We need an automatic trim and form machine for customers who package chips. It takes moulded copper lead-frame strips out of magazines, cuts and bends the leads, separates the packages and counts them into shipping tubes. Most of these customers still do this on two or three hand-fed tools, with an operator at each. I expect to sell 40 a year, and one has to cost us no more than about €90,000 to build. It should do 200 packages a minute while strip is running, about 6,000 hours a year. One operator minds several machines, so it must run 7 minutes between visits. He handles magazines between 0.85 and 1.25 m above the floor, and empties must come out without opening a door.

What it has to fit: strips 228 x 78 x 0.2 mm with 16 columns at 14 and 4 rows at 15, and 1.5 mm edge holes at every column, 68 apart across the strip. Packages are the wide 16-lead SO to JEDEC MS-013. Magazines are 240 x 86 x 68 with ten slots at 5 mm, tubes 500 x 15 x 5.5. The floor space is 3.0 x 1.2 m, with 2.3 m of headroom and 1,500 kg at most. There's a 16 A, 400 V three-phase supply with neutral and 6 bar air, in a clean room at 20 to 26 °C. Keep oil off the packages, don't let them charge up, and catch the scrap inside.

A strip in the wrong place must not wreck the tools. They get reground, so one fitter should have a tool out through the front and back in within an hour. Guarding to the EU machinery rules, of course. We're a normal special-machine builder: sheet metal, printing, turning, erosion, welding, milling and grinding here or nearby, with foundries, moulders, extruders and the usual catalogue houses on call.

---

**What the strip asks of the machine**

1. **One column a stroke.** Four packages a stroke need 50 strokes a minute for 200. I run separation at 55, which gives 220. Taking two columns would halve the speed but double the 27 carbide punches, the dearest pieces in the tools.

2. **40 kN per press.** The upper bound for the trim tool is the full outline of every cutting punch: 72 comb teeth of 0.76 x 1 and five crop punches of 11 x 2.8, 391 mm in all. At 0.2 mm thick and 300 MPa shear strength that is 23 kN. Stripper springs and closing preload come on top.

3. **Two presses, 34 pitches (476 mm) apart.** A single press would save a drive. But slugs and finished packages both leave downward, and they would compete for one shoe. Cutting edges also wear at a different rate from bending edges, so each tool should come out alone.

**Closing a tool with 0.01 mm of clearance**

4. **Four posts pulled from below.** Cutting clearance is 5% of the strip, 0.01 a side. A C-frame of two 30 x 200 plates with a 170 throat and a 300 high column would tilt 0.4 mrad at 40 kN, or 0.04 mm across a 100 mm die. Four 35 mm posts share a central load equally and stretch alike: 10 kN each, 33 MPa at the 19.6 mm thread relief. The main crank then also lies under the table, away from the packages.

5. **Crank and motor.** An eccentric of 12.5 gives a 25 stroke. At 0.5 above the bottom its lever is about √(2 x 12.5 x 0.5) = 3.5 mm, so 40 kN needs about 140 N m. A 1.5 kW servo through a 20:1 gearbox gives 135 continuously and 400 at peak. The link's bronze bush sees 40,000 / (30 x 36) = 37 MPa.

6. **Hard stops.** Two ground posts in each die set its shut height, and a ground shim over the ram takes up the play. The die inserts and punches are carbide because 55 strokes a minute for 6,000 hours is 20 million a year.

**Moving the strip 14 mm**

7. **Cams driven by the crank.** One toothed belt drives two cams that lift the rails by 5, and a third that feeds 14. A servo feed would change pitch by software, but it adds a motor and drive to each press for a pitch that never changes. The cost target decides for cams. Feed pins of 1.4 in the 1.5 holes place the strip within 0.05; pilots of 1.45 finish the job.

8. **A misplaced strip.** Sensing pins reach 8 mm beyond the pilots. If one misses its hole it is pushed up, and its sensor reports this 40° of crank before the pilots arrive. The servo stops the crank at its peak torque, and an upper eccentric turns half a turn to lift the die 25 clear.

**From the die into the tube**

9. **A 29° slide.** Lanes and tubes share the strip's 15 pitch, so nothing has to spread the rows. Packages slide as long as friction stays under tan 29° = 0.55. At 20° the limit is 0.36, too close for plastic with bent leads. At 45° the 1,140 mm of lane and tube would end 240 above the floor. Belts would add drives and rubbing.

10. **The bend.** The lanes curve at radius 100. A 10.5 long package needs 0.14 more height there, so the nominal 2.45 becomes 2.59 in a 2.8 lane. The standard's tallest package, 2.65, has only 0.01 left. Milling can't hold that, so the lanes must become deeper through the bend.

11. **Counting.** A hold-back and a gate 38 apart release three packages at a time per lane. Fibre sensors behind the gate count them into four tubes. An ionising fan blows on the chute.

**Magazines past a guard**

12. **Shelf above, slide below.** The shelf, at 1,100, holds two magazines and the elevator's fork a third. Empties slide at 11° on PTFE to a slot in the door. A light curtain behind the slot stops the drives. At 2 m/s, stops of 0.05 and 0.13 s need 100 mm to the fork and 260 to the trim die; there are 155 and, to the nearest edge of the die's shoe, about 370.

**Frame**

13. **Welded tube, 60 x 60 x 3.** The press force closes within each press, so the frame carries weight and little else. A cast base with 15 mm walls would weigh about 620 kg against an estimated 290 for frame and tables. That takes the machine past 1,500 kg, and 40 a year hardly repay the patterns.

**How each family is made**

- Frame: S235 tube, sawn, drilled, welded and powder-coated. Closed tubes need vent holes.
- Tables, press plates and bearing walls: S235 or C45 plate, milled and nickel-plated. Inside corners keep a cutter's radius.
- Posts, eccentrics and rams: 42CrMo4, turned; posts and bearing seats are ground.
- Die plates, strippers and punch plates: D2, hardened, ground and wire-eroded, with corner reliefs for square tools.
- Inserts and punches: carbide, eroded and ground, held by heels or heads instead of threads.
- Doors and panels: 1.5 mm DC01, laser-cut and mostly folded. Sheet parts that packages touch and the mirror panels are 304.
- Loader and chute: mostly 6061, milled and anodised. Gate and tube clamp combs and hold-back bar: antistatic PEEK.
- Bought: gearmotors, steppers, guides, cylinders, bearings, die guide sets, cameras, switchgear.

**Order of building**

1. Weld the frame, level it, bolt down the tables.
2. Build each press on the bench up to its lower die, lower it through the table and dowel it.
3. Add the chopper and outfeed bend, gearmotor, rails, feed fingers and crown. Upper die, ram and shim go in from the front.
4. Fit the magazine loader, then cameras, electrics, air and extraction.
5. Hang panels and doors.
6. Slide in the tube loader until its chute rests on the bend's ledge, then shim its three studs and tighten them. The end panel round the chute goes on last.

**Against the brief**

- 200 packages a minute with strip running: met, 4 x 55 = 220 within a strip. The gap to the next strip costs one stroke in 17, which leaves 207. A magazine change moves about 520 mm at 20 mm/s, 26 s for every ten strips. Without overlap the average is about 180.
- 7 minutes between visits: missed at worst. Three full magazines run for 3 x 640 / 207 = 9.3. But if he fills the shelf when the one on the fork is nearly empty, the two on the shelf run for only 6.2, magazine changes not counted. The shelf must hold three, and so must the slide for empties, or the third blocks the fork; that gives 9.3 even then. Both and the pusher's travel grow by 86 toward the front, and the loader's door and light curtain move out with them, or waiting empties would break its beams. The slide's lip then lies about 17 lower, so slot and curtain must go down too, and the slot's lower edge would fall from 974 to 957, where the door ends. How that door keeps an edge under the slot and swings clear of the shelf, and a pusher screw longer than the present 200, have to be worked out. Tubes last longer: 19 layers of four in the rack, at 45 packages each, run for 3,420 / 207 = 16.5.
- Handling height: met, 977 to 1,100 where 850 to 1,250 is allowed; the longer slide may end at about 960.
- Empties without opening a door: to be tested with a gloved hand. He takes an empty by its open left end, where the slot leaves 23 for the fingers, with his thumb on top. The slot is 112 high, which leaves about 41 above the empty. The slide's lip stands 7.5 above the PTFE, so 33.5 remain as he lifts it over, and a gloved thumb takes about 25. A slot of 88 would leave 9.5, too little for a finger. The curtain is 120 high and covers the whole slot. Reaching in stops the drives. Loading the shelf does need the door open, which also stops the machine.
- Strip, magazine and tube: met by the track, shelf and rack sizes: 78.3 across the grooves for a strip of 78, 241 between the guides for a magazine of 240, and 501 between the racks for a tube of 500. Packages to MS-013: missed as drawn for the tallest, which need the deeper bend; lead shape to be tested at try-out.
- Space: met, about 2.71 x 1.0 m and 2.05 m high, against 3.0 x 1.2 and 2.3; the longer shelf may make it 1.09 m deep, and the tube hood, which goes round the rack's lower end, has 0.29 m left in length.
- Mass: estimated 1,200 kg, to be weighed.
- Supply: met, 8 of the 16 A, and 6 bar.
- Misplaced strip: to be tested. At the trim press's 75 strokes a minute, 40° is only 0.09 s. The brakes alone need about 0.1 s, so the servo itself stops the crank, and the brake only holds it.
- Oil: to be tested. The upper eccentric sits above the strip, but turns only after a misfeed. The post bushes need weekly grease.
- Static: to be tested.
- Clean room at 20 to 26 °C: not shown. Its class has to be asked of the customers, and the dust from blower, fans and belts measured against it. How warm the electrics get at 26 °C has to be calculated.
- Scrap caught inside: to be tested. There is a slug bin and a skeleton box, but an air jet must throw every offcut of the skeleton into its duct. How long bin and box last between emptyings is open too.
- Tool change in an hour: to be tested. Two screws each free ram and holder, and the upper die then leaves through the door. The lower die has four screws, but strip rails and feed fingers must come off before it can be lifted out, so the hour has to be timed with both halves.
- Guarding: missed as drawn at the tube shuttle, otherwise to be tested. The curtain's distances hold on the assumed stopping times, which must be measured. The tube shuttle moves on an open deck with 140 N, and that risk still has to be assessed. An interlocked hood must cover shuttle, rack, the tubes being filled and the collector they drop into, and dump the air when it is opened; refilling the rack and taking out full tubes then stop the machine. Its hinges, its place in the guard circuit and its fit round ioniser and chute have to be worked out.
- €90,000: not costed; the parts list must be priced before release. Tube frame, cam feed, gravity chute and catalogue drives serve it.

Still open: at 40 kN each 6210 main bearing carries 20 kN, close to its static rating of about 23, and the link's 6216 carries all 40 of about 55. Shock asks for a factor of at least 1.5, so roller bearings of the same sizes must replace both, and their life at 20 million strokes a year has to be calculated. Ram and blade shims are ground to suit at try-out.

I have yet to draw the longer shelf and slide, the tube hood, the deeper bend and the roller bearings into the model that follows. All of them hold up its release: the hood for the operator's hands, shelf and slide because the brief demands the 7 minutes they give, the bend for the tallest packages, and the bearings for the press load.

design.py (build123d, millimetres) builds the pieces and their assembly, and ends with product, the parts list, where each made piece names the folder of its shop programs. Its other words: bodies: what moves as one, the first standing still; joins: how the copies of a body hold; joints: a tree, each at 0 in the pose drawn; stops: copies that meet at the end of a range; loops: pins that close a linkage; couples: gears, screws, belts and cables; followers: pushed along until they touch; springs: their two ends; cables: drawn only; order: each copy with the way it comes from, and how far; show: about six seconds of the product at work; yearly: how many are made in a year; spec: the ratings, loads, sizes and flows of such a product; drives: what moves each axis; tools: tool points with their payload; harnesses: wires and cables with their ends, holds and runs, cut to length. Part 1 of 9:

FILE: design.py
"""Automatic trim and form machine for small-outline packages: magazine loader, two servo presses and a gravity tube loader."""

import math
from collections import defaultdict, namedtuple
from functools import cache

from build123d import *


def grid(across, along, x=0, y=0):
    """The four corners of a rectangle about (x, y)."""
    return [(x + i * across / 2, y + j * along / 2) for i in (-1, 1) for j in (-1, 1)]


def pair(across, along, x=0, y=0):
    """Two points opposite each other about (x, y)."""
    return [(x - across / 2, y - along / 2), (x + across / 2, y + along / 2)]


def row(count, pitch, middle=0):
    """Evenly spaced values about a middle."""
    return [middle + (k - (count - 1) / 2) * pitch for k in range(count)]


def bolt_circle(d):
    """Four holes at 45 degrees."""
    return grid(d / math.sqrt(2), d / math.sqrt(2))


# ---------------------------------------------------------------- Sizes: threads and fits
PITCH = {3: 0.5, 4: 0.7, 5: 0.8, 6: 1, 8: 1.25, 10: 1.5, 12: 1.75, 16: 2, 24: 3}  # ISO 261 coarse
CLEARANCE = {3: 3.4, 4: 4.5, 5: 5.5, 6: 6.6, 8: 9, 10: 11, 12: 13.5, 16: 17.5}
CAP_HEAD = {3: 5.5, 4: 7, 5: 8.5, 6: 10, 8: 13, 10: 16, 12: 18, 16: 24}  # ISO 4762
COUNTERBORE = {3: 6, 4: 7.5, 5: 9.5, 6: 11, 8: 14, 10: 18, 12: 20, 16: 26}
HEX_KEY = {3: 2.5, 4: 3, 5: 4, 6: 5, 8: 6, 10: 8, 12: 10, 16: 14}
BUTTON_HEAD = {3: (5.7, 1.65, 2), 4: (7.6, 2.2, 2.5), 5: (9.5, 2.75, 3), 6: (10.5, 3.3, 4)}  # ISO 7380: diameter, height, key
NUT = {16: (24, 14.8), 24: (36, 21.5)}  # ISO 4032: across flats, height
THIN_NUT, FLANGE_NUT = (13, 4), (13, 8, 17.9)  # ISO 4035 M8 x 1; DIN 6923 M8, with its flange
TIGHT, RUNNING = 0.04, 0.04  # on the shaft's diameter
SEAT = 0.02  # interference of the seats for bought bushes, posts and small bearings
BEARING_FIT, END_FLOAT = 0.01, 0.2  # the eccentrics' bearings, k5 and K7; the main bearings' seats are deeper by the float
BUSH_CLOSING = 0.04  # a bronze bush is bored this much over size, as pressing it in closes it by 0.035
LEAD_IN, WIRE_RELIEF, SINKER_R = 1, 0.4, 0.55  # chamfer at the mouth of a seat; rounds in the corners of what is eroded by wire and by electrode
SENSOR_THREAD, EYE_THREAD = (8, 1), 10  # IEC 60947-5-2 M8 x 1; DIN 580 eye bolts
CENTRE = [(0, 0)]

# ---------------------------------------------------------------- Sizes: cabinet
WIDTH = 1625
DEPTH = 900
SKIRT, WAIST, EAVES, HOOD = 100, 955, 1380, 1780  # heights of the seams
CORNER, CORNER_R, CORNER_SIDE = 40, 20, 52  # corner covers
LEFT_SEAM, RIGHT_SEAM = 505, 1045
SKIN = 1.5
SIDE_GAP, TOP_GAP = 1.5, 2  # from a seam's middle to a door's edge
DOOR_DEEP = 20
TUBE, TUBE_WALL, TUBE_R, VENT_D = 60, 3, 6, 4  # EN 10219 frame tube, vented for welding
FRAME_FRONT = 36
FRAME_BACK = DEPTH - FRAME_FRONT
HOOD_LEFT = LEFT_SEAM - SIDE_GAP - SKIN
POST_X = (SKIN + TUBE / 2, HOOD_LEFT + SKIN + TUBE / 2, WIDTH - SKIN - TUBE / 2)
POST_Y = (FRAME_FRONT + TUBE / 2, FRAME_BACK - TUBE / 2)
MID_RAIL_Y = 610
BAY_X = ((POST_X[0] + POST_X[1]) / 2, (POST_X[1] + POST_X[2]) / 2)
BAY_W = (POST_X[1] - POST_X[0] - TUBE, POST_X[2] - POST_X[1] - TUBE)
BAY_SCREWS = (row(2, 300), row(3, 478))  # along each bay's rails, for table and roof
PAD_T = 12
TABLE_Z, TABLE_T, OPENING_R = 950, 20, 12
FLOOR_T = 3
SILL_Z, BEARER_Z = SKIRT + PAD_T + TUBE / 2, TABLE_Z - TABLE_T - TUBE / 2  # axes of the rails
LINTEL_Z, RIDGE_Z = EAVES - SKIN - TUBE / 2, HOOD - SKIN - TUBE / 2
FLOOR_Z = SILL_Z + TUBE / 2 + FLOOR_T
FEET_X, CABINET_FOOT_D, WEDGE_FOOT_D = (110, 792, 1533), 80, 65
LEFT_SPAN = (CORNER + SIDE_GAP, LEFT_SEAM - SIDE_GAP)  # edges of the doors
MIDDLE_SPAN = (LEFT_SEAM + SIDE_GAP, RIGHT_SEAM - SIDE_GAP)
RIGHT_SPAN = (RIGHT_SEAM + SIDE_GAP, WIDTH - CORNER - SIDE_GAP)
HOOD_SPAN = (HOOD_LEFT, RIGHT_SPAN[1])
LOWER, UPPER, TOPMOST = (SKIRT, WAIST - TOP_GAP), (WAIST + TOP_GAP, EAVES - TOP_GAP), (EAVES + TOP_GAP, HOOD - TOP_GAP)
TALL = (LOWER[0], UPPER[1])  # rear doors
PIVOT_IN, PIVOT_DEEP = 16, 8  # hinge pin from the door's edge and face
HINGE_PIN, KNUCKLE_D = 8, 12
HINGE_Z = {LOWER: (230, 830), UPPER: (1030, 1290), TOPMOST: (1460, 1690), TALL: (230, 1290)}
CATCH_IN, CATCH_PITCH = 110, 42  # door catch from the free edge
END_SCREWS_Z = {LOWER: (280, 780), UPPER: (1000, 1335), TOPMOST: (1420, 1740)}
WINDOW, WINDOW_R, WINDOW_OFF = (208, 158), 18, 21
PANE, PANE_T = (244, 194), 3
LOADER_WINDOW_X, LOADER_WINDOW_UP = 267, 24  # it sits higher than the other windows, over the slot
SLOT, SLOT_Z = (268, 112), 1030  # leaves 41 above an empty, for the hand that lifts it over the slide's lip
PULL, PULL_CUT, PULL_IN = (48, 110), (38, 100), 48
END_PULL_Y = 140
MIRROR_T, MIRROR_Z, MIRROR_EDGE = 1, (590, 951), 3
MIRROR_SCREWS_Z, MIRROR_SCREW_IN = row(3, 154, 765), 29
NUT_FRAME = (12, 4)  # width and thickness
HOOK_AT, GUN_PORT_AT = (283, 812), (144, 716)
HOOK_D, GUN_OFF = 8, 32
BULKHEAD_D = 14
SCREEN, SCREEN_CUT, SCREEN_VIEW, SCREEN_Z = (271, 213), (260, 202), (223, 125), 1556
GLASS_ROOM = 1.2  # round the screens
BUTTON_X = (RIGHT_SEAM - 170, RIGHT_SEAM + 170)
BUTTON_Z, STOP_Z = row(4, -61, 1560), 1710
BUTTON_HOLE = 22.3  # IEC 60947-5-1
LEGEND = (27, 17)
ROCKER_CUT = (22, 30)
HOOD_PLUGS, PLUG_HOLE = [(556, 1442), (556, 1732)], 10
TOWER_X, TOWER_D, TOWER_BASE, TOWER_LAMP = 658, 50, 125, 47
TOWER_SCREWS = [tuple(place.position)[:2] for place in PolarLocations(22, 3, 90)]
MONITOR_AT, MONITOR_TURN, MONITOR, MONITOR_LIFT = (308, 285), 14, (390, 263), 55
KEYBOARD_AT, KEYBOARD, KEYBOARD_FOOT, MOUSE_AT = (318, 86), (308, 120), 4, (407, 202)
CHUTE_NOTCH, CHUTE_TONGUE = (88, 54), (84, 18)  # they leave under 6 all round the chute: ISO 13857
LOOM_NOTCH, LOOM_NOTCH_Y = (26, 28), 362  # the tube loader's bundle fills it
ISOLATOR_AT, GLAND_AT, FAN_AT, AIR_INLET_AT, AIR_UNIT_AT = (725, 780), (725, 640), (725, 490), (770, 480), (670, 640)  # on the end panels
ISOLATOR_SCREWS, AIR_UNIT_SCREWS = pair(48, 48), pair(0, 48)
FAN_CUT = 124
PANEL_EARTH_AT = (740, 330)
TABLE_EYES = (pair(0, 660, 110), pair(980, 0, 0, 20))

# ---------------------------------------------------------------- Sizes: the work
STRIP_L, STRIP_W, STRIP_T = 228, 78, 0.2  # its ends lie 9 beyond the last holes, and so 5 clear of the next feed pin
INDEX, COLUMNS = 14, 16
ROW_PITCH = 15
ROWS, LEAD_ROWS = row(4, ROW_PITCH), row(5, ROW_PITCH)  # packages, and the leads between them
PACKAGE = (10.3, 7.5, 2.3)  # JEDEC MS-013, 16 leads
PACKAGE_LONGEST, STAND_OFF = 10.5, 0.15  # JEDEC MS-013
LEAD_PITCH = 1.27
PILOT_Y, PILOT_HOLE = 34, 1.5
LANE_W, LANE_H, LANE_FLARE = 10.8, 2.8, (10, 0.8)  # flare: length, and width a side
TRACK_Y = 300
TRACK_IN, TRACK_GROOVE, TRACK_OUT = 37.5, 39.15, 51.5  # rail faces from the track's middle
GROOVE = (-0.2, 0.5)  # floor and roof from the strip's underside
TRACK_FLARE = (8, 1.5)  # lead-in of each length of track: length, and opening all round
IC_TUBE = (500, ROW_PITCH, 5.5)
IC_TUBE_FLOOR, IC_TUBE_SHOULDER = 0.7, 2

# ---------------------------------------------------------------- Sizes: press, from the middle of its bed's top
PRESS_X = row(2, 34 * INDEX, 1052)  # a whole number of pitches apart
BED_T, BED_HALF, BED_Y = 50, 210, (-165, 290)
BED_Z = TABLE_Z + BED_T
BED_SCREWS, BED_DOWELS = grid(384, 220, 0, -10), pair(384, 0, 0, -70)
TABLE_OPENING = (350, 416, 53)  # width, depth, middle
PRESS_POSTS, PRESS_POST_D, POST_SEAT_D, POST_THREAD = grid(260, 240), 35, 25, 24
POST_FLATS, POST_RELIEF = (30, 15, 35), (19.6, 7)  # across flats, from, to; DIN 76 diameter and width
BUSH_D, BUSH_L, BUSH_FLANGE_D, POST_BUSH_H, SLIDE_BUSH_H = 48, 72, 62, 16, 8
GREASE_GROOVE, GREASE_DEEP, GREASE_WAY = (4, 1), 8, 3  # width and depth; its middle under a bush's mouth; drilling
BED_EYES, PLATEN_EYES, PLATEN_HOLD_DOWN = pair(360, 0, 0, 72), pair(280, 0), grid(280, 130)
PLATEN, PLATEN_T, SLIDE_T = (324, 304), 40, 35
THROW, LINK_L, LINK_T = 12.5, 140, 36
STROKE = 2 * THROW
MAIN_BEARING, BIG_BEARING, CAM_BEARING = (50, 90, 20), (80, 140, 26), (20, 42, 12)  # ISO 15: 6210, 6216, 6004
WRIST_D, WRIST_BUSH_D, WRIST_H = 30, 36, 50
LINK_RIM, LINK_BOSS, LINK_NIPPLE, ECCENTRIC_END = 14, 24, (-26, -LINK_L - 12), 21
SHAFT_CLIP, BORE_CLIP, CLIP_PLAY = (76.5, 2.5, 7.4, 8.6, 3), (142.3, 2.5, 5), 0.15  # DIN 471 80, snap ring SB 140: groove, thickness, width, lug, plier hole
CRANK_ENDS, LIFT_ENDS = (168, 32, 53, 10), (106, 16, 30, 5)  # length to the stub's end; socket, its depth and its key
CLEVIS, CLEVIS_SCREWS = (84, 80, 78), grid(58, 58)
CHEEK_IN, CHEEK_T, CHEEK_W, CHEEK_END, CHEEK_SCREW_PITCH = 60, 30, 146, 78, 112
CHEEK_OUT = CHEEK_IN + CHEEK_T
WALL_SEAT = (CHEEK_T + 11, CHEEK_W + RUNNING, 3)  # recesses that line up cheeks and pedestals
SHAFT_END, STUB_D, FLAT = 100, 20, 1
SENSOR_R, SENSOR_L, MISFEED_SENSOR_L, SENSOR_TAIL = 62, 40, 50, 4
REED_SECTION = (2, 4), (4, 2.8)  # depth and width of foot and body
CAM_Z, CRANK_Z = -153, -303
BOTTOM_Z = CRANK_Z + THROW - LINK_L - WRIST_H  # top of the bottom plate
SLIDE_Z, TOP_Z = 285, 370  # undersides of the slide and top plates
POST_L, POST_END = TOP_Z - BOTTOM_Z, PLATEN_T + 27
LIFT_Z = SLIDE_Z + SLIDE_T + WRIST_H + LINK_L + THROW
MAIN_FLANGE, MAIN_MOTOR_FLANGE, LIFT_FLANGE = bolt_circle(130), bolt_circle(145), bolt_circle(70)
ADAPTER, MAIN_ADAPTER_T, LIFT_ADAPTER_T = 130, 25, 20
GEAR_RATIO, LIFT_GEARBOX_L, SERVOS = 20, 98, {"Press": (130, 186), "Lift": (60, 136)}  # the motors' flange and length
ANGLE_BACK, ANGLE_DOWN = 65, 160  # main motor's axis and flange from the gearbox's output flange: 73 stay free to the next press, and it pulls out in 65
MOTOR_BAY, BOTTOM_EYES, BOTTOM_HOLD_DOWN = (104, 144), pair(0, 260), grid(130, 260)  # the bottom plate is cut back between its posts, where the motor hangs
OUTPUT_BEARING = (-28, 8, 10)  # in a gearbox, from its output flange: place, width, and diameter over the shaft's
BELT_PITCH, BELT_W, BELT_LAND, BELT_BACK, BELT_GROOVE = 5, 15, 0.572, 1.168, (3.25, 2.16)  # ISO 13050 H5M
PULLEY_TEETH, PULLEY_FACE, PULLEY_FLANGE, PULLEY_HUB = 30, 17, (51, 1.5), (33, 8)
PULLEY_R = PULLEY_TEETH * BELT_PITCH / (2 * math.pi)
PULLEY_L = PULLEY_HUB[1] + 2 * PULLEY_FLANGE[1] + PULLEY_FACE
CAM_PULLEY_X = -140  # the hubs' ends: the belt runs outside cheeks and posts, and slips off sideways
BELT_TEETH, TENSION_AT = 167, (23.2, 85)  # the tension post, forward and up from the crankshaft
TENSION_ROLLER, TENSION_THROW, TENSION_POST_D = (40, 20), 5, 24  # its eccentric hub gives or takes 3 of belt
RAIL_LIFT, RAIL_CAM_R, ROLLER_D = 5, 25, 16
RAIL_CAM_ANGLES = (55, 115)  # crank angles from top centre between which the rail sinks
FEED_CAM_R, FEED_ANGLE = 32, 50  # mean radius; the feed takes this angle either side of top centre
RAIL_CAM_HUB, FEED_CAM_HUB, CAM_T, CAM_SCREW_Z = 27, 14, 10, 8
ROD_X, ROD_Y, ROD_D = 108, 45.5, 10
LIFT_RODS = grid(2 * ROD_X, 2 * ROD_Y)
ROD_BUSH = (ROD_D, 19, 55)  # LM10L
LIFT_BAR, LIFT_BAR_Z = (16, 110, 22), -100
RAIL_X, RAIL_UNDER, RAIL_OVER = (-354, 119), 10, 3
BEVEL_AT, BEVEL_BOX = (-70, 216), 80
BEVEL_SCREWS = grid(60, 60)
FEED_BAR_PITCH, FEED_BAR_Z, FEED_BAR_D, BAR_POST_X, BAR_POST_T = 96, 16, 12, 198, 16
FEED_BUSH = (FEED_BAR_D, 21, 30)  # LM12
FEED_DEEP, SLIDER_X, FEED_SCREW_PITCH = 126, (-150, 110), 50
FEED_PLATE_Z, FEED_PLATE_T, HOLDER_X, HOLDER_T = 30, 10, 165, 16
HOLDER_SCREWS_Y = (168, 192)
FINGER_Z, FINGER_T, FINGER_TAB_Y = 80, 6, 61
FINGER_SCREWS = pair(9, 0, 0, FINGER_TAB_Y)
ENTRY_PINS, EXIT_PINS = (-12 * INDEX, -6 * INDEX), (8 * INDEX,)
FEED_PIN_D = 1.4  # places the strip within 0.05 before it sinks onto the die
SLUG_HOLE, FUNNEL_SCREWS, FUNNEL_H = (100, 72), pair(90, 88), 48
SPIGOT_D, SPIGOT_IN, SPIGOT_OUT, SPIGOT_BORE, SPIGOT_COLLAR = 32, 10, 33, 27, (38, 3)
BARB_ROOT, BARB_D, BARB_Z, BARB_RAMP = 32.8, 34, row(3, 7, 19), 3  # they stretch a 32 hose by 2.5 and 6%

# ---------------------------------------------------------------- Sizes: dies, open
SHOE, LOWER_SHOE_T, UPPER_SHOE_T = (190, 200), 50, 38
SHOE_SCREWS, SHOE_DOWELS, SHOE_HOLD_DOWN = grid(50, 160), pair(0, 160), grid(150, 94)
GUIDES, GUIDE_D, CAGE_D, GUIDE_BUSH_D = grid(125, 150), 25, 31, 40
GUIDE_L, CAGE_Z = 170, (78, 168)  # 25 of the cage stay in the bush at full misfeed lift
STOP_POSTS = pair(174, 120)  # the upper shoe closes on them at bottom centre
DIE, DIE_PAD, DIE_T, DIE_FLANGE_T = (112, 100), 74, 20, 8
DIE_LAND, DAMBAR_LAND, PART_LAND = 5, 2, 1  # under them the openings widen, so that slugs and packages fall free
DIE_Z = LOWER_SHOE_T + DIE_T
DIE_SCREWS, DIE_DOWELS = grid(80, 87), pair(0, 87)
STRIPPER_Z, STRIPPER_T, STRIPPER_PAD = 92, 18, 4
PUNCH_PLATE_T, UPPER_SHOE_Z = 22, 140
PUNCH_PLATE_Z = UPPER_SHOE_Z - PUNCH_PLATE_T
TOOL_PLATE, TOOL_PLATE_R = (DIE[0], 120), 14  # stripper and punch plate
PUNCH_PLATE_SCREWS, PUNCH_PLATE_DOWELS, STRIPPER_BOLTS, DIE_SPRINGS = grid(62, 84), pair(0, 108), grid(52, 104), grid(22, 92)
STRIPPER_GUIDES, STRIPPER_PIN = grid(82, 100), (8, 40, 11)  # diameter, length and head
PIN_PLAY, STRIPPER_PLAY = 0.003, 0.005  # a side, round the guide pins and the punches: together less than the cutting clearance
SHOULDER_L, SHOULDER_HEAD = 20, 4.5
DIE_SPRING_HOLE, DIE_SPRING_FITTED, SPRING_POCKET = 16, 32, 10  # ISO 10243; four press with 810 N at touch-down, 1090 N as forming starts and 1250 N at bottom centre
DIE_SPRING_OD, DIE_SPRING_ID = 15.4, 8.4
SPRING_SEAT_Z = STRIPPER_Z + STRIPPER_T - SPRING_POCKET + DIE_SPRING_FITTED
SENSE_X = 3.5 * INDEX  # a sensing pin before the first station and one behind the last watch both ends of a strip
PILOTS, SENSING_PINS = pair(2 * SENSE_X, 0, 0, PILOT_Y) + [(INDEX / 2, -PILOT_Y)], pair(2 * SENSE_X, 0, 0, -PILOT_Y)
PILOT_L, PILOT_D = 50.5, 1.45
SENSE_LEAD, SENSE_TIP_D = 8, 1.2  # a misfeed shows 85 degrees past top centre, 40 before the pilots reach the strip
SENSE_HEAD, SENSE_TRAVEL, SENSE_SPRING_L = 10, 14, 26  # the pin gives way through the rest of the stroke
SENSE_FLAG, SENSE_ROOM, SENSE_GAP = (9, 3), 14, 1  # the pin's head, the bore round it, and its gap to the sensor
DAMBAR_X, CROP_X = -1.5 * INDEX, 1.5 * INDEX  # stations of the trim die
PREFORM_X, FORM_X, PART_X = -2.5 * INDEX, -0.5 * INDEX, 2.5 * INDEX  # stations of the form die
PREFORM_DROP, FORM_DROP = 0.6, 1.2
FORM_R, FORM_GAP = 0.15, 0.25  # radius of both bends; from anvil to punch. Leads cropped to 12.2 come out 10.33 over the tips, with 0.5 of flat foot
RELIEF_W, RELIEF_H = 7.8, 1.3  # grooves for the package bodies
CUT_PLAY = 0.01  # a side, 5% of the strip
PUNCH_L, PUNCH_HEAD = 46, 4
COMB, CROP_PUNCH, FORM_PUNCH, PART_PUNCH = (11, 1), (11, 2.8), (10.4, 6), (10, 7)  # sections
EDGE_PUNCH = (FORM_PUNCH[0], 4.2)  # forms the outer leads, 0.2 clear of the strip's side rails
INNER_ROWS, EDGE_ROWS = LEAD_ROWS[1:-1], row(2, 2 * LEAD_ROWS[-1] - FORM_PUNCH[1] + EDGE_PUNCH[1])
PART_PLAY, PART_SHAFT = 0.15, 11.2  # from the longest package's end to the edge over which its tie bar breaks; the opening under that edge
PART_WINDOW, PART_LEAD_IN = (PACKAGE_LONGEST + 2 * PART_PLAY, LANE_W), (0.4, 15)  # depth and angle: the longest package enters from 0.25 off
COMB_TEETH, COMB_TOOTH = row(9, LEAD_PITCH), 0.76
COMB_ROWS = [y + side * (RELIEF_W / 2 + CUT_PLAY + COMB[1] / 2) for y in ROWS for side in (-1, 1)]
TRIM_STATIONS = [(DAMBAR_X, COMB_ROWS, COMB), (CROP_X, LEAD_ROWS, CROP_PUNCH)]
FORM_STATIONS = [(x, *punches) for x in (PREFORM_X, FORM_X) for punches in ((INNER_ROWS, FORM_PUNCH), (EDGE_ROWS, EDGE_PUNCH))] + [(PART_X, ROWS, PART_PUNCH)]
DAMBAR_INSERT, ANVIL, PART_INSERT = (13, ROW_PITCH - RELIEF_W), (12, 66), (16, 62)
FORM_INSERTS = [(PREFORM_X, ANVIL), (FORM_X, ANVIL), (PART_X, PART_INSERT)]
COMB_SLOT_DEEP, DAMBAR_SIDES = COMB[1] + 2 * CUT_PLAY + WIRE_RELIEF / 2, row(2, DAMBAR_INSERT[1])
DAMBAR_SHAFT = (COMB[0] + 0.4, 2 * COMB_SLOT_DEEP + 1)  # about each side of the insert
RAM_D, RAM_FLANGE = 50, (70, 12)
RAM_HEAD, RAM_SCREWS, SHIM_T = (90, 12), pair(70, 0), 3
RAM_HOLDER, RAM_HOLDER_SCREWS = (110, 96, 27), pair(90, 0)
CYLINDER_SEAT, OUTFEED_Z, OUTFEED_FLOOR, OUTFEED_X, OUTFEED_W = 4, 26, 44, 18, 70
OUTFEED_SCREWS, LANE_JOINT = pair(0, 63, 76), 0.2
OUTFEED_COVER_T, ROOF_RAMP = 4, (25, 3.5)  # length and rise: it starts 0.3 above the die plate's underside
BEND_R, BEND_TAIL, BEND_FOOT = 100, 45, 200  # the lanes' curve into the slope, their run beyond the knee, and the end of the foot
BEND_SCREWS, BEND_COVER_SCREWS = pair(25, 0, 150), pair(0, 63, 185)
LEDGE_L, LEDGE_DROP, LEDGE_PLAY = 12, 10, 0.1  # the chute's mouth lies on a ledge of the bend, this far under the lanes' floor
JET_AT, CARRIER_LIFT = (23, 24), 20
CHOP_X, CHOP_BLOCK, BLADE = 129, (120, 168, -88, 60), (8, 84)  # the cut falls between two rungs of the skeleton: 0.9 kN for its side rails
TROUGH_W, TROUGH_Y, TROUGH_Z, TROUGH_R = 22, (-85, 47), 55, 4.5
DROP_L, CHOP_HOOD_T, SCRAP_JET_AT = 47, 13, (138, 57.5)
DROP_AT, DROP_HOLE = (CHOP_X + TROUGH_W / 2, TROUGH_Y[0] + DROP_L / 2), (TROUGH_W + 4, DROP_L + 5)
SCRAP_DUCT, SCRAP_DUCT_WALL, SCRAP_DUCT_LEAN = (30, 60, 600), 2, (-7, -14, 0)  # it leans past post and gearbox
DUCT_FLANGE_T, DUCT_FLANGE_SCREWS = 4, pair(20, 0, 146, -21)
SCRAP_BOX, SCRAP_BOX_AT = (400, 300, 170), (1415, 252)
CHOP_SCREWS, CHOP_DOWELS, CHOP_HOOD_SCREWS = pair(0, 92, 160), [(128, 46), (160, -76)], pair(0, 40, 160)
BLADE_SHANK, BLADE_SCREWS, BLADE_GRIP = (44, 24), pair(24, 0, 0, 12), 16
CHOP_PLAY, BLADE_SHIM_T = 0.03, 2

# ---------------------------------------------------------------- Sizes: magazine loader
LOADER_X = 276
TRACK_Z = BED_Z + DIE_Z + RAIL_LIFT
MAGAZINE, MAGAZINE_SLOTS = (240, 86, 68), row(10, 5, 33.5)  # floors of the slots
FORK_Z, FORK_T, FORK_W = TRACK_Z - MAGAZINE_SLOTS[-1], 8, 140
SHELF_Z, SHELF_T, SHELF_X, SHELF_Y = 1100, 8, (112, 492), (24, 253)
PILLARS = grid(345, 80, 297.5, 160)
SHELF_GUIDE_X, SHELF_GUIDE_Y, SHELF_GUIDE_PITCH = row(2, MAGAZINE[0] + 11, LOADER_X), 138, 160
PUSHER_RAIL_AT, PUSHER_RAIL_L, PUSHER_TRAVEL = (425, 145), 220, 2 * MAGAZINE[1]
PUSHER_Y = PUSHER_RAIL_AT[1] - PUSHER_TRAVEL / 2
PUSHER_NUT_AT, PUSHER_STAND_Y = (41, 37), 72  # the nut from the carriage's middle
EXIT_AT, EXIT_SLOPE, EXIT_SIZE = (36, 977), 11, (252, 208, 16)
EXIT_SCREWS, EXIT_REST_Y, EXIT_REST_T = [(28, 9), (168, 9)], (110, 190), 12
EXIT_LIP, EXIT_LINER, EXIT_LINERS = 9, (40, EXIT_SIZE[1], 1.5), pair(200, 0, 0, EXIT_SIZE[1] / 2)  # PTFE: friction 0.1 at most, on a slope of 0.19
CURTAIN, CURTAIN_X, CURTAIN_Z = (32, 120, 15), (113, 432), SLOT_Z + 4 - TABLE_Z  # from the slot's lower edge up: the doors lift off their hinges under it
CURTAIN_Y, CURTAIN_BRACKET, CURTAIN_FOOT_SCREWS = DOOR_DEEP + 2, (37, 125, 3), pair(18, 0, 0, 27)  # foot, height and thickness
ELEVATOR_Y, ELEVATOR_SHAFTS, ELEVATOR_SHAFT_L, MOTOR_PLATE = 390, pair(90, 0), 167, (112, 44)
ELEVATOR_RANGE = (-29, SHELF_Z - FORK_Z)
BACK_STOP, BACK_STOP_EAR, BACK_STOP_SCREWS = (120, 8, 66), (20, 30), pair(90, 0)
CLAMP_Y, CLAMP_OUT = 370, 1
CROSS_TRAVEL, CROSS_T, CROSS_RAIL_X, SLIDE_RAIL_L = 85, 10, row(2, 170), 140
CROSS_SCREW_X, CROSS_SCREW_H, CROSS_MOTOR_Y, SCREW_LEAD = -130, 42, 490, 2
NUT_BLOCK, NUT_BLOCK_SCREWS = (40, 16, 30), pair(30, 0)
CARRIAGE, CARRIAGE_H, CARRIAGE_SCREWS, GUIDE_RAIL_PITCH = (32, 42), 16, grid(25, 20), 40  # miniature profile rail 15
STEPPER_SCREWS, LEAD_NUT_SCREWS, FLANGE_BUSH_SCREWS = grid(31, 31), pair(16, 0), pair(32, 0)  # NEMA 17, Tr8 nut, LMH12L
STAND_T, STAND_FOOT, STAND_SCREWS = 8, 36, pair(26, 0, 0, 24)  # angle stands
STRIP_PUSHER_X, ROLLER_X, INLET_Y, INLET_W, DRIVE_ROLLER_D, IDLER_D = 101, 427, 350, 46, 24, 20
STRIP_PUSH, PUSHER_GAP = 50, 10
INLET_SCREWS, INLET_UNDER = pair(37, 0, 0, -41), 14  # from track level
PINCH_ARM, PINCH_ARM_AT, PINCH_PIVOT, PIVOT_L = (44, 16, 9.8), (-1, 13), (-17, 14), 10  # from the nip
PINCH_SPRING_AT, PINCH_SPRING_Z, PINCH_LIP, PINCH_SWING = (16, -PIVOT_L / 2), (18, 36), (11, 6), 6.5  # 10 N of spring give 19 N in the nip
TAIL_RELIEF_R = 8
STRIP_SENSOR_AT, ELEVATOR_SENSOR_AT = (-10, -32), (0, -34)  # from the inlet guide's middle and the elevator's screw
STEEL_GAP, STRIP_GAP, FORK_GAP = 1.5, 0.8, 0.5  # from a sensor's face to what it senses; 1.6 is assured, so the fork is seen 1.1 above its stop
CAMERA_X, CAMERA_POST_Y, CAMERA_H = (476, 1525), 430, 330
CYLINDERS = {12: (27.5, 35, 16, 6, 3), 16: (29, 35, 18, 8, 4), 20: (36, 37, 22, 10, 6)}  # ISO 21287 by bore: body, length less stroke, holes apart, rod, rod's thread
ROD_OUT = 4.5
ELBOW_H, ELBOW_L = 10, 16  # push-in elbow M5: height of its branch, and its length

# ---------------------------------------------------------------- Sizes: tube loader; on the deck x runs down the slope from its upper edge and z stands square to it
WEDGE_X, WEDGE_KNEE, WEDGE_Z, SLOPE = (1635, 2580), 1920, (102, 692), 29
WEDGE_DEPTH = 640
SIN, COS, TAN = math.sin(math.radians(SLOPE)), math.cos(math.radians(SLOPE)), math.tan(math.radians(SLOPE))
WEDGE_TUBE, WEDGE_WALL, WEDGE_R = 30, 2, 3
WEDGE_PAD, WEDGE_FEET_X, WEDGE_FOOT_IN = (120, 80, 10), (1695, 2490), 45
DOCK_Z, DOCK_Y = (150, WEDGE_Z[1] - SKIN - WEDGE_TUBE / 2), ((POST_Y[0], WEDGE_DEPTH - POST_Y[0]), (POST_Y[0],))  # three M8 tie it to the main frame
DOCKS, DOCK_D, DOCK_HOLE = [(y, z) for z, places in zip(DOCK_Z, DOCK_Y) for y in places], 20, 12  # the holes leave 2 all round the studs
DOCK_STUD, DOCK_SHIM = 18, (30, 30, 3)
WEDGE_TIES_X, DECK_SCREWS_Y, COLLECTOR_SCREWS_Y = (60, 590), (370, 590), (70, 215)
PANEL_GAP, PANEL_TABS_X, PANEL_TAB = 2.5, (1760, 2420), (30, 30, 3)
FLUSH_PULL, FLUSH_PULL_CUT, FLUSH_PULL_AT = (108, 30), (100, 22), (390, -90)
DECK_X, DECK_Y, DECK_T = (-55, 660), (258, 638), 10
CHUTE_Z, CHUTE_FLOOR, CHUTE_W, COVER_T = 105, 124, 80, 3
CHUTE_TOP = CHUTE_FLOOR + LANE_H
CHUTE_START = (WEDGE_Z[1] + CHUTE_FLOOR * COS - BED_Z - OUTFEED_FLOOR) / SIN  # the knee, where its slope meets the outfeed's level
CHUTE_MOUTH = CHUTE_START + BEND_TAIL + LANE_JOINT
CHUTE_SCREW_PITCH = 68
TUBE_X = 388  # middle of the tubes
TUBE_ROOM = (TUBE_X - IC_TUBE[0] / 2 - 0.5, TUBE_X + IC_TUBE[0] / 2 + 0.5)
TUBE_Z = CHUTE_FLOOR - IC_TUBE_FLOOR
CHUTE_LEG_X, CHUTE_STANDS_X, CHUTE_STAND_T = -100, (22, 106), 16
BLOW_X, QUEUE_SENSORS_X, COVER_SCREW_X = -268, (-120, -10), -434
GATE_X, GATE_SCREWS_X, GATE_Z, GATE_STROKE = {"hold-back": 70, "gate": 108, "tube clamp": 149}, (56, 128), 158, 5
ESCAPEMENT = ("hold-back", "gate")
SENSOR_BRIDGE, SENSOR_BRIDGES_X = (16, CHUTE_W, 9), (*QUEUE_SENSORS_X, GATE_SCREWS_X[1])  # the last row counts what has passed the gate
GATE_BAR, GATE_GROOVE = (6, 63), (6.2, 70)  # the bars' ends slide in the bridge's legs, so that they cannot turn
PLUNGER = (3, 12, 1)  # thread, length and stroke
VIBRATOR_X, AMPLIFIER_X, UNDER_SCREWS = -265, -165, pair(56, 0)
TUBE_BED_T, TUBE_BED_SCREWS_Y, HOSE_HOLE = 20, (300, 580), (494, 27)
MIDDLE_BED_X = 310  # the tubes sag 0.1 between the beds
STACK_Y, STACK_LAYERS = 480, 19
RACK_T, RACK_Z, RACK_FLANGES, RACK_SCREWS = 2, (45, 410), (24, 48), pair(0, 50, 0, 85)
RACK_SPINE = (10, 50, 310)
FENCE_SCREWS = pair(130, 0, 355, 106)
SHUTTLE_Y, SHUTTLE_TRAVEL, SHUTTLE_Z, SHUTTLE_T = 605, 80, 124, 4
SHUTTLE_NOSE = (6, 2)  # length and fall of the ramp: it enters 2.8 under the second layer, and lifts a bowed tube
RISER_H, RISER_SCREWS = 90, pair(0, 80)
SHUTTLE_ROD = (52, 95)  # from the tubes' middle, and its height
COLLECTOR_X, COLLECTOR_Y, COLLECTOR_H, COLLECTOR_R = (25, 650), (30, 255), 110, 28
SIGHT_HOLES, SIGHT_D = pair(170, 0, 265, 90), 14
IONISER, IONISER_AT, IONISER_PIVOT = (205, 170, 66), (-13, TRACK_Y, 260), 28
FAN_ARM_Z, FAN_ARM_T, FAN_STAND_SCREWS = 357, 4, pair(0, 100)
DECK_VALVES_AT, TABLE_VALVES_AT, MANIFOLD_SCREWS, VALVE_STATIONS = (-15, 470), (1150, 810), pair(0, 88), row(5, 12)

# ---------------------------------------------------------------- Sizes: electrics and extraction
GEAR_PLATE_W, GEAR_PLATE_T, GEAR_PLATE_Y, GEAR_PLATE_TOP = 960, 3, 582, BEARER_Z - TUBE / 2
GEAR_PLATE_SCREWS = row(2, 840)
DIN_RAILS_Z, DIN_RAIL_L, DIN_SCREWS = (750, 290), 840, row(3, 400)  # EN 60715, 35 x 7.5
DUCTS = {"Top duct": (DIN_RAIL_L, 25, row(2, 500)), "Long duct": (DIN_RAIL_L, 40, row(2, 500)), "Riser duct": (525, 40, row(2, 440)), "Short duct": (250, 40, row(2, 180))}  # length, width, screws
DUCT_DEEP, DUCT_SLOT, DUCT_PITCH = 60, 12, 25
DUCT_ROWS, RISER_DUCT_X, RISER_DUCT_Z, LOADER_DUCT_Z = {845: "Top duct", 645: "Long duct", 370: "Long duct"}, 445, 600, 1140
DRIVES_Z, COMPUTER_X, COMPUTER_SCREWS = 500, 240, pair(230, 0)
MOTOR_DRIVES = {  # width, height, depth, wire entries, screws, places
    "Press drive": (80, 180, 180, 6, pair(68, 168), (-265, -365)),
    "Lift drive": (40, 168, 170, 5, pair(0, 156), (-125, -185)),
    "Stepper driver": (26, 120, 86, 4, pair(0, 110), row(4, 45, 15)),
}
RAIL_DEVICES = {  # width, height, depth, height of the front, depth of the shoulders, wire entries a side
    "Main breaker": (53.4, 85, 68, 45, 44, 3),
    "Blower breaker": (45, 85, 78, 45, 50, 3),
    "Branch breaker": (35.6, 85, 68, 45, 44, 2),
    "Contactor": (45, 85, 97, 51, 68, 5),
    "Power supply": (85, 125, 128, 110, 115, 6),
    "Fuse module": (45, 90, 105, 60, 80, 8),
    "Safety relay": (45, 96, 109, 60, 85, 9),
    "Controller": (110, 96, 70, 70, 55, 16),
    "Plug-in module": (45, 100, 70, 84, 55, 2),
    "Controller module": (70, 100, 70, 70, 55, 16),
    "Terminal block": (135.2, 48, 42, 33, 32, 26),
    "Earth block": (52, 48, 42, 33, 32, 10),
    "Sensor block": (62.4, 48, 42, 33, 32, 12),
}
DIN_HIGH, ISOLATOR_POLES = 7.5, row(5, 11)
BOARD, BOARD_T, BOARD_AT, BOARD_SCREWS, STANDOFF_H = (160, 100), 1.6, (900, 800), grid(150, 90), 10
BOARD_SOCKET_AT, BOARD_SOCKET_LOCKS = (36, 32), pair(63.5, 0)  # IEC 60807-3 D-sub 37
BOARD_INPUTS = [f"{press} {sensor}" for press in ("trim", "form") for sensor in ("home", "misfeed", "lift down", "lift up")]
BOARD_INPUTS += ["strip", "cross slide home", "elevator home", "pusher home", "strip pusher", "magazine clamp", "carrier", "tube shuttle"]
BIN_AT, BIN_D, BIN_H, BIN_SCREWS = (282, 230), 204, 300, pair(200, 200)
BIN_PORTS = [(50, -35), (-40, 0)]  # inlet and outlet
BLOWER_AT, BLOWER_SCREWS, BLOWER_PORT = (282, 420), grid(205, 83, 0, 140), (41.9, 2.309)  # ISO 228 G1 1/4
SUCTION_D, SUCTION_BEND, SUCTION_Y, SUCTION_Z = 37, 50, 122, 785

# ---------------------------------------------------------------- Sizes: cable ways
LANE, NARROW_TRAY, TRAY_LIFT, TRAY_FOOT, TIE_SLOT, TIE_PITCH, SHELF_DROP = 22, 38, 12, 24, (6, 3), 50, 20
TRAYS = {  # lanes, length, depth, height of the feet
    "Floor tray": (7, 850, 18, TRAY_LIFT),
    "Press tray": (4, 800, 18, TRAY_LIFT),
    "Loader tray": (2, 250, 18, TRAY_LIFT),
    "Lower riser": (6, 650, 14, 0),
    "Upper riser": (3, 700, 14, 0),
    "Rail tray": (1, 850, 18, 0),
    "Side tray": (1, 300, 18, 0),
    "Plate tray": (1, 700, 18, 0),
}
TABLE_TRAYS = {"Loader tray": (315, 634), "Press tray": (1065, 656)}
TABLE_PASSAGES = ([((50, 70), (360, 535)), ((30, 30), (115, 645))], [((110, 150), (565, 724)), ((32, 80), (770, 760)), ((30, 30), (1518, 500))])
EARTH_STUDS = {"Loader table": (460, 740), "Press table": (680, 770), "Press floor": (1490, 834), "Gear plate": (-455, 290), "Deck plate": (-35, 345)}
TIE_HOLES, TIE_HOLE = pair(0, 20), 6
TIE_POINTS = {  # a tie goes through two holes either side of each: x, y, and the heading of the bundle
    "Loader table": [(430, 500, 90), (484, 300, 90), (85, 430, 90), (246, 550, 0), (410, 260, 0), (450, 420, 90), (85, 160, 90), (484, 160, 90)],
    "Press table": [(1542, 568, 90)],
    "Top plate": [(x, y, 90) for x in (-92, 92) for y in (0, 136)],
    "Deck plate": [(-40, 385, 0)],
}
WALL_TIE_PITCH, WALL_TIES_Y = CHEEK_W - 22, (-52, 133, 30)  # in cheeks and pedestals a tie goes through one hole and round the edge
LEAD_HOLE, LEAD_EXIT_X, ROOF_HOLE_AT, GROMMET = 10, 600, (110, 760), (32, 40, 48)
DOOR_TRAY_Z, LAMP_L, LAMP_SCREWS = 1392, 760, pair(780, 0)

# ---------------------------------------------------------------- Sizes: catalogue units
GREASE_NIPPLE_D = 6  # thread, major diameter
GREASE_NIPPLE_DEEP = 5.5  # length of the thread
GREASE_NIPPLE_AF = 7  # hexagon, across flats
GREASE_NIPPLE_BODY = 3  # height of the hexagon
GREASE_NIPPLE_ANGLE = 0  # the head's lean from the thread's axis
GREASE_NIPPLE_Z = 3  # height at which the head's axis leaves the thread's
GREASE_NIPPLE_OUT = 0  # along the head's axis to its foot
GREASE_NIPPLE_HEAD = 6.5  # diameter of the head's bead, which the coupler grips

# ---------------------------------------------------------------- Features
ADD, CUT = Mode.ADD, Mode.SUBTRACT
STANDING, HANGING = (Align.CENTER, Align.CENTER, Align.MIN), (Align.CENTER, Align.CENTER, Align.MAX)
CALLOUTS = []  # each hole as a drawing calls it out: place, diameter, depth, kind, pitch, lead-in


def top(z, points=CENTRE):
    """Places on a face that looks up. Here and on the five other faces, each place's z points out of the face."""
    return [Pos(x, y, z) for x, y in points]


def bottom(z, points=CENTRE):
    return [Pos(x, y, z) * Rot(180, 0, 0) for x, y in points]


def front(y, points=CENTRE):
    return [Pos(x, y, z) * Rot(90, 0, 0) for x, z in points]


def back(y, points=CENTRE):
    return [Pos(x, y, z) * Rot(90, 180, 0) for x, z in points]


def right(x, points=CENTRE):
    return [Pos(x, y, z) * Rot(90, 90, 0) for y, z in points]


def left(x, points=CENTRE):
    return [Pos(x, y, z) * Rot(90, -90, 0) for y, z in points]


def on(places, inner):
    """Each of the inner places on each of the outer ones."""
    return [a * b for a in places for b in inner]


def shifted(points, x=0, y=0):
    return [(u + x, v + y) for u, v in points]


def block(x0, x1, y0, y1, z0, z1, mode=ADD):
    with Locations(((x0 + x1) / 2, (y0 + y1) / 2, (z0 + z1) / 2)):
        Box(abs(x1 - x0), abs(y1 - y0), abs(z1 - z0), mode=mode)


def slab(size, z0, z1, r=0, at=CENTRE, mode=ADD, turn=0):
    """Rectangles with corners of radius r, extruded from z0 to z1."""
    with BuildSketch(Plane.XY.offset(z0)) as sketch:
        with Locations(*at):
            if r:
                RectangleRounded(size[0], size[1], r, rotation=turn)
            else:
                Rectangle(size[0], size[1], rotation=turn)
    extrude(sketch.sketch, amount=z1 - z0, mode=mode)


def prism(axis, outline, start, end, mode=ADD):
    """An outline of corners (u, v) or (u, v, radius), extruded along x (u, v = y, z), y (x, z) or z (x, y)."""
    plane, sign = {"x": (Plane.YZ, 1), "y": (Plane.XZ, -1), "z": (Plane.XY, 1)}[axis]
    with BuildSketch(plane.offset(sign * start)) as sketch:
        Polygon(*[corner[:2] for corner in outline], align=None)
        for u, v, radius in [corner for corner in outline if len(corner) == 3]:
            fillet(sketch.vertices().sort_by_distance((u, v, 0))[0], radius)
    extrude(sketch.sketch, amount=end - start, dir=plane.z_dir * sign, mode=mode)


def turned(profile, mode=ADD, at=(0, 0)):
    """An outline of corners (diameter, z), revolved about an upright axis."""
    with BuildSketch(Plane(at, x_dir=(1, 0, 0), z_dir=(0, -1, 0))) as sketch:
        Polygon(*[(d / 2, z) for d, z in profile], align=None)
    revolve(sketch.sketch, Axis((*at, 0), (0, 0, 1)), mode=mode)


def folded(line, t):
    """The section of a sheet that lies to the right of a line. Bends have an inside radius of t, or of a corner's third number."""
    points = [Vector(*corner[:2]) for corner in line]
    ways = [(b - a).normalized() for a, b in zip(points, points[1:])]
    sides = [Vector(way.Y, -way.X) for way in ways]
    near, far = [line[0]], [tuple(points[0] + sides[0] * t)[:2]]
    for corner, point, before, after in zip(line[1:], points[1:], sides, sides[1:]):
        inside = corner[2] if len(corner) == 3 else t
        radii = (inside + t, inside) if before.cross(after).Z < 0 else (inside, inside + t)
        near.append((*corner[:2], radii[0]))
        far.append((*tuple(point + (before + after) * (t / (1 + before.dot(after))))[:2], radii[1]))
    return near + [line[-1], tuple(points[-1] + sides[-1] * t)[:2]] + far[::-1]


def mirrored(half):
    """An outline from its half at positive u."""
    return half + [(-corner[0], *corner[1:]) for corner in half[::-1]]


def hexagon(flats, z0, z1, mode=ADD):
    with BuildSketch(Plane.XY.offset(z0)) as sketch:
        RegularPolygon(flats / 2, 6, major_radius=False)
    extrude(sketch.sketch, amount=z1 - z0, mode=mode)


def boss(places, d, height):
    with Locations(*places):
        Cylinder(d / 2, height, align=STANDING)


def bore(places, d, depth, kind="plain", pitch=0, lead=0):
    CALLOUTS.extend((place, d, depth, kind, pitch, lead) for place in places)
    with Locations(*places):
        Cylinder(d / 2, depth, align=HANGING, mode=CUT)
        if lead:
            Cone(d / 2, d / 2 + lead, lead, align=HANGING, mode=CUT)


def ream(places, d, depth, lead=0):
    """Holes to H7."""
    bore(places, d, depth, "fit", lead=lead)


def clear(places, m, depth):
    bore(places, CLEARANCE[m], depth)


def sink(places, m, depth, head):
    """Clearance holes, counterbored to the depth of head."""
    clear(places, m, depth)
    bore(places, COUNTERBORE[m], head)


def tap_through(places, m, depth, pitch=None):
    bore(places, m, depth, "thread", pitch or PITCH[m])


def tap(places, m, depth, pitch=None):
    """Blind threads, drilled three pitches deeper."""
    pitch = pitch or PITCH[m]
    bore(places, m - pitch, depth + 3 * pitch, "core")
    tap_through(places, m, depth, pitch)


def sensor_thread(places, depth, feature=tap_through):
    feature(places, SENSOR_THREAD[0], depth, SENSOR_THREAD[1])


def sockets(places, size=(16, 14), deep=2):
    with Locations(*places):
        Box(*size, deep, align=HANGING, mode=CUT)


def tie_places(name):
    return [Pos(x, y) * Rot(0, 0, heading) for x, y, heading in TIE_POINTS[name]]


def tie_holes(name, origin, t):
    bore(on(on(origin, tie_places(name)), top(0, TIE_HOLES)), TIE_HOLE, t)


def grease_port(seat, rise, way):
    """A spot face under a round surface, the thread for a DIN 71412 nipple M6, and the way on to the groove."""
    bore(on(seat, top(rise)), 10, rise, "flat")
    tap(seat, 6, 6)
    bore(seat, GREASE_WAY, way)


def window(size, z0, z1, at):
    """Eroded openings for square-cornered tools."""
    slab(size, z0, z1, at=at, mode=CUT)
    with Locations(*top(z0, [corner for point in at for corner in grid(*size, *point)])):
        Cylinder(WIRE_RELIEF / 2, z1 - z0, align=STANDING, mode=CUT)


def root_reliefs(section, z):
    """Undercuts where a tool's head or heel meets its body."""
    with Locations(*front(0, pair(section[0], 0, 0, z))):
        Cylinder(WIRE_RELIEF / 2, section[1], mode=CUT)


def pin(d, z0, z1, edge=0.5):
    turned([(0, z0), (d - 2 * edge, z0), (d, z0 + edge), (d, z1 - edge), (d - 2 * edge, z1), (0, z1)])


def ring(inside, outside, z0, z1):
    turned([(inside, z0), (outside, z0), (outside, z1), (inside, z1)])


def square_tube(axis, start, end, side=TUBE, wall=TUBE_WALL, r=TUBE_R):
    for half, radius, mode in ((side / 2, r, ADD), (side / 2 - wall, r - wall, CUT)):
        prism(axis, mirrored([(half, -half, radius), (half, half, radius)]), start, end, mode)
    if axis != "z":
        bore(bottom(-side / 2, [((start + end) / 2, 0) if axis == "x" else (0, (start + end) / 2)]), VENT_D, wall)


def barbs(half, length, behind=SKIN):
    """Two ramped catches at x = +-half that spring out behind a sheet whose face is z = 0."""
    for side in (-1, 1):
        prism("y", [(side * (half - 0.5), -behind - 0.05), (side * (half + 0.7), -behind - 0.05), (side * (half - 0.5), -behind - 6)], -length / 2, length / 2)


def ahead(place, distance):
    return (place * Pos(0, 0, distance)).position

def bends(corners, most):
    """Start, middle and end of the arc that rounds each corner of a way: of the radius most, or as wide as its legs allow."""
    legs = [b - a for a, b in zip(corners, corners[1:])]
    halves = [0] + [math.radians(a.get_angle(b)) / 2 for a, b in zip(legs, legs[1:])] + [0]
    room = [leg.length / max(math.tan(a) + math.tan(b), 0.001) for leg, a, b in zip(legs, halves, halves[1:])]
    arcs = []
    for k, corner in enumerate(corners[1:-1]):
        before, after, half = legs[k].normalized(), legs[k + 1].normalized(), halves[k + 1]
        r = min(room[k], room[k + 1], most)
        if half > 0.001:
            arcs.append([corner - before * r * math.tan(half), corner + (after - before).normalized() * (r / math.cos(half) - r), corner + after * r * math.tan(half)])
    return arcs


def way_length(corners, most):
    arcs = bends(corners, most)
    stops = [corners[0], *[point for arc in arcs for point in arc[::2]], corners[-1]]
    return sum((b - a).length for a, b in zip(stops[::2], stops[1::2])) + sum(Edge.make_three_point_arc(*arc).length for arc in arcs)


# ---------------------------------------------------------------- Standard parts
def make_cap_screw(m, length):
    with BuildPart() as screw:
        head, tip = CAP_HEAD[m], min(0.12 * m, 0.6)
        turned([(0, -length), (m - 2 * tip, -length), (m, tip - length), (m, 0), (head, 0), (head, 0.9 * m), (head - 0.2 * m, m), (0, m)])
        hexagon(HEX_KEY[m], 0.45 * m, m, CUT)
    return screw.part


def make_button_screw(m, length):
    head, high, key = BUTTON_HEAD[m]
    with BuildPart() as screw:
        with BuildSketch(Plane.XZ):
            with BuildLine():
                Polyline((0.22 * head, high), (0, high), (0, -length), (0.4 * m, -length), (m / 2, 0.1 * m - length), (m / 2, 0), (head / 2, 0), (head / 2, 0.15 * high))
                ThreePointArc((head / 2, 0.15 * high), (0.38 * head, 0.68 * high), (0.22 * head, high))
            make_face()
        revolve(axis=Axis.Z)
        hexagon(key, 0.4 * high, high, CUT)
    return screw.part


def make_set_screw(m, length):
    with BuildPart() as screw:
        turned([(0, -length), (0.76 * m, -length), (m, 0.12 * m - length), (m, 0), (0, 0)])
        hexagon(m / 2, -0.4 * length, 0, CUT)
    return screw.part


def make_nut(m, size=None):
    flats, high = size or NUT[m]
    with BuildPart() as nut:
        hexagon(flats, 0, high)
        turned([(m, 0), (flats - 0.2, 0), (1.2 * flats, 0.08 * flats), (1.2 * flats, high - 0.08 * flats), (flats - 0.2, high), (m, high)], Mode.INTERSECT)
    return nut.part


def make_flange_nut(m):
    flats, high, flange = FLANGE_NUT
    with BuildPart() as nut:
        hexagon(flats, 0, high)
        turned([(0, 0), (flange, 0), (flange, 1.2), (flats - 1, 2.4), (0, 2.4)])
        bore(top(high), m, high)
    return nut.part


def make_dowel(d, length):
    with BuildPart() as dowel:
        pin(d, 0, length, d / 10)
    return dowel.part


def make_sleeve(inside, outside, length):
    with BuildPart() as sleeve:
        ring(inside, outside, 0, length)
    return sleeve.part


def make_panel_magnet():
    with BuildPart() as magnet:
        boss(top(0), 20, 5)
    return magnet.part


def make_inner_ring(d, outside, width):
    return make_sleeve(d, d + 0.32 * (outside - d), width)


def make_outer_ring(d, outside, width):
    return make_sleeve(d + 0.32 * (outside - d) + 0.2, outside, width)


def make_cam_roller():
    with BuildPart() as roller:
        turned([(0, -14), (6, -14), (6, 0), (11, 0), (11, 1), (ROLLER_D, 1), (ROLLER_D, 12), (0, 12)])
        hexagon(3, 9, 12, CUT)
    return roller.part


def make_shaft_circlip():
    """As fitted, on its groove's floor; the ring thins toward its lugs."""
    groove, t, width, lug, hole = SHAFT_CLIP
    gap, seat = 1.5 * hole, groove / 2
    across, eyes = gap / 2 + hole, seat + lug - hole
    with BuildPart() as clip:
        with BuildSketch():
            Circle(seat + lug)
            Rectangle(gap + 4 * hole, groove, align=(Align.CENTER, Align.MAX), mode=Mode.INTERSECT)
            with Locations((0, 0.2 * width)):
                Circle(seat + 0.8 * width)
            Circle(seat, mode=CUT)
        extrude(amount=t)
        block(-gap / 2, gap / 2, -groove, 0, 0, t, CUT)
        bore(top(t, pair(2 * across, 0, 0, -math.sqrt(eyes**2 - across**2))), hole, t)
    return clip.part


def make_bore_circlip():
    groove, t, width = BORE_CLIP
    with BuildPart() as clip:
        ring(groove - 2 * width, groove, 0, t)
        block(-width, width, -groove, 0, 0, t, CUT)
    return clip.part


def make_grease_nipple_nipple():
    lean = math.radians(GREASE_NIPPLE_ANGLE)
    along = (math.sin(lean), 0, math.cos(lean))
    with BuildPart() as nipple:
        Cylinder(GREASE_NIPPLE_D / 2, GREASE_NIPPLE_DEEP, align=(Align.CENTER, Align.CENTER, Align.MAX))
        chamfer(nipple.edges().group_by(Axis.Z)[0], 0.6)
        with BuildSketch():
            RegularPolygon(GREASE_NIPPLE_AF / 2, 6, major_radius=False, rotation=30)  # a flat faces +x
        extrude(amount=GREASE_NIPPLE_BODY)
        with BuildSketch(Plane(origin=(0, 0, GREASE_NIPPLE_Z), x_dir=(along[2], 0, -along[0]), z_dir=(0, -1, 0))):  # half the head
            f = GREASE_NIPPLE_OUT
            Polygon((0, 0), (3, 0), (3, f), (2.45, f + 1.4), (2.45, f + 2.8), (GREASE_NIPPLE_HEAD / 2, f + 3.8), (GREASE_NIPPLE_HEAD / 2, f + 4.9), (1.6, f + 7.5), (0, f + 7.5), align=None)
        revolve(axis=Axis((0, 0, GREASE_NIPPLE_Z), along))
        with Locations(Plane(origin=(0, 0, GREASE_NIPPLE_Z), x_dir=(along[2], 0, -along[0]), z_dir=along).offset(GREASE_NIPPLE_OUT + 7.5)):
            Cylinder(1, 1, mode=Mode.SUBTRACT)
            with Locations((0, 0, -0.9)):
                Sphere(0.9)  # the ball that closes it
        with Locations((0, 0, -GREASE_NIPPLE_DEEP)):
            Cylinder(1.25, GREASE_NIPPLE_DEEP + GREASE_NIPPLE_Z, align=(Align.CENTER, Align.CENTER, Align.MIN), mode=Mode.SUBTRACT)
    return nipple.part


def make_proximity_sensor(length=SENSOR_L):
    with BuildPart() as sensor:
        turned([(0, 0), (8, 0), (8, length - SENSOR_TAIL), (6.5, length - SENSOR_TAIL), (6.5, length), (0, length)])
    return sensor.part


# ---------------------------------------------------------------- Motors, gearboxes, belts, guides and cylinders
def servo_sockets(square, length):
    """Power and encoder."""
    return back(0.65 * square, [(0, -0.5 * length), (0, 34 - length)])
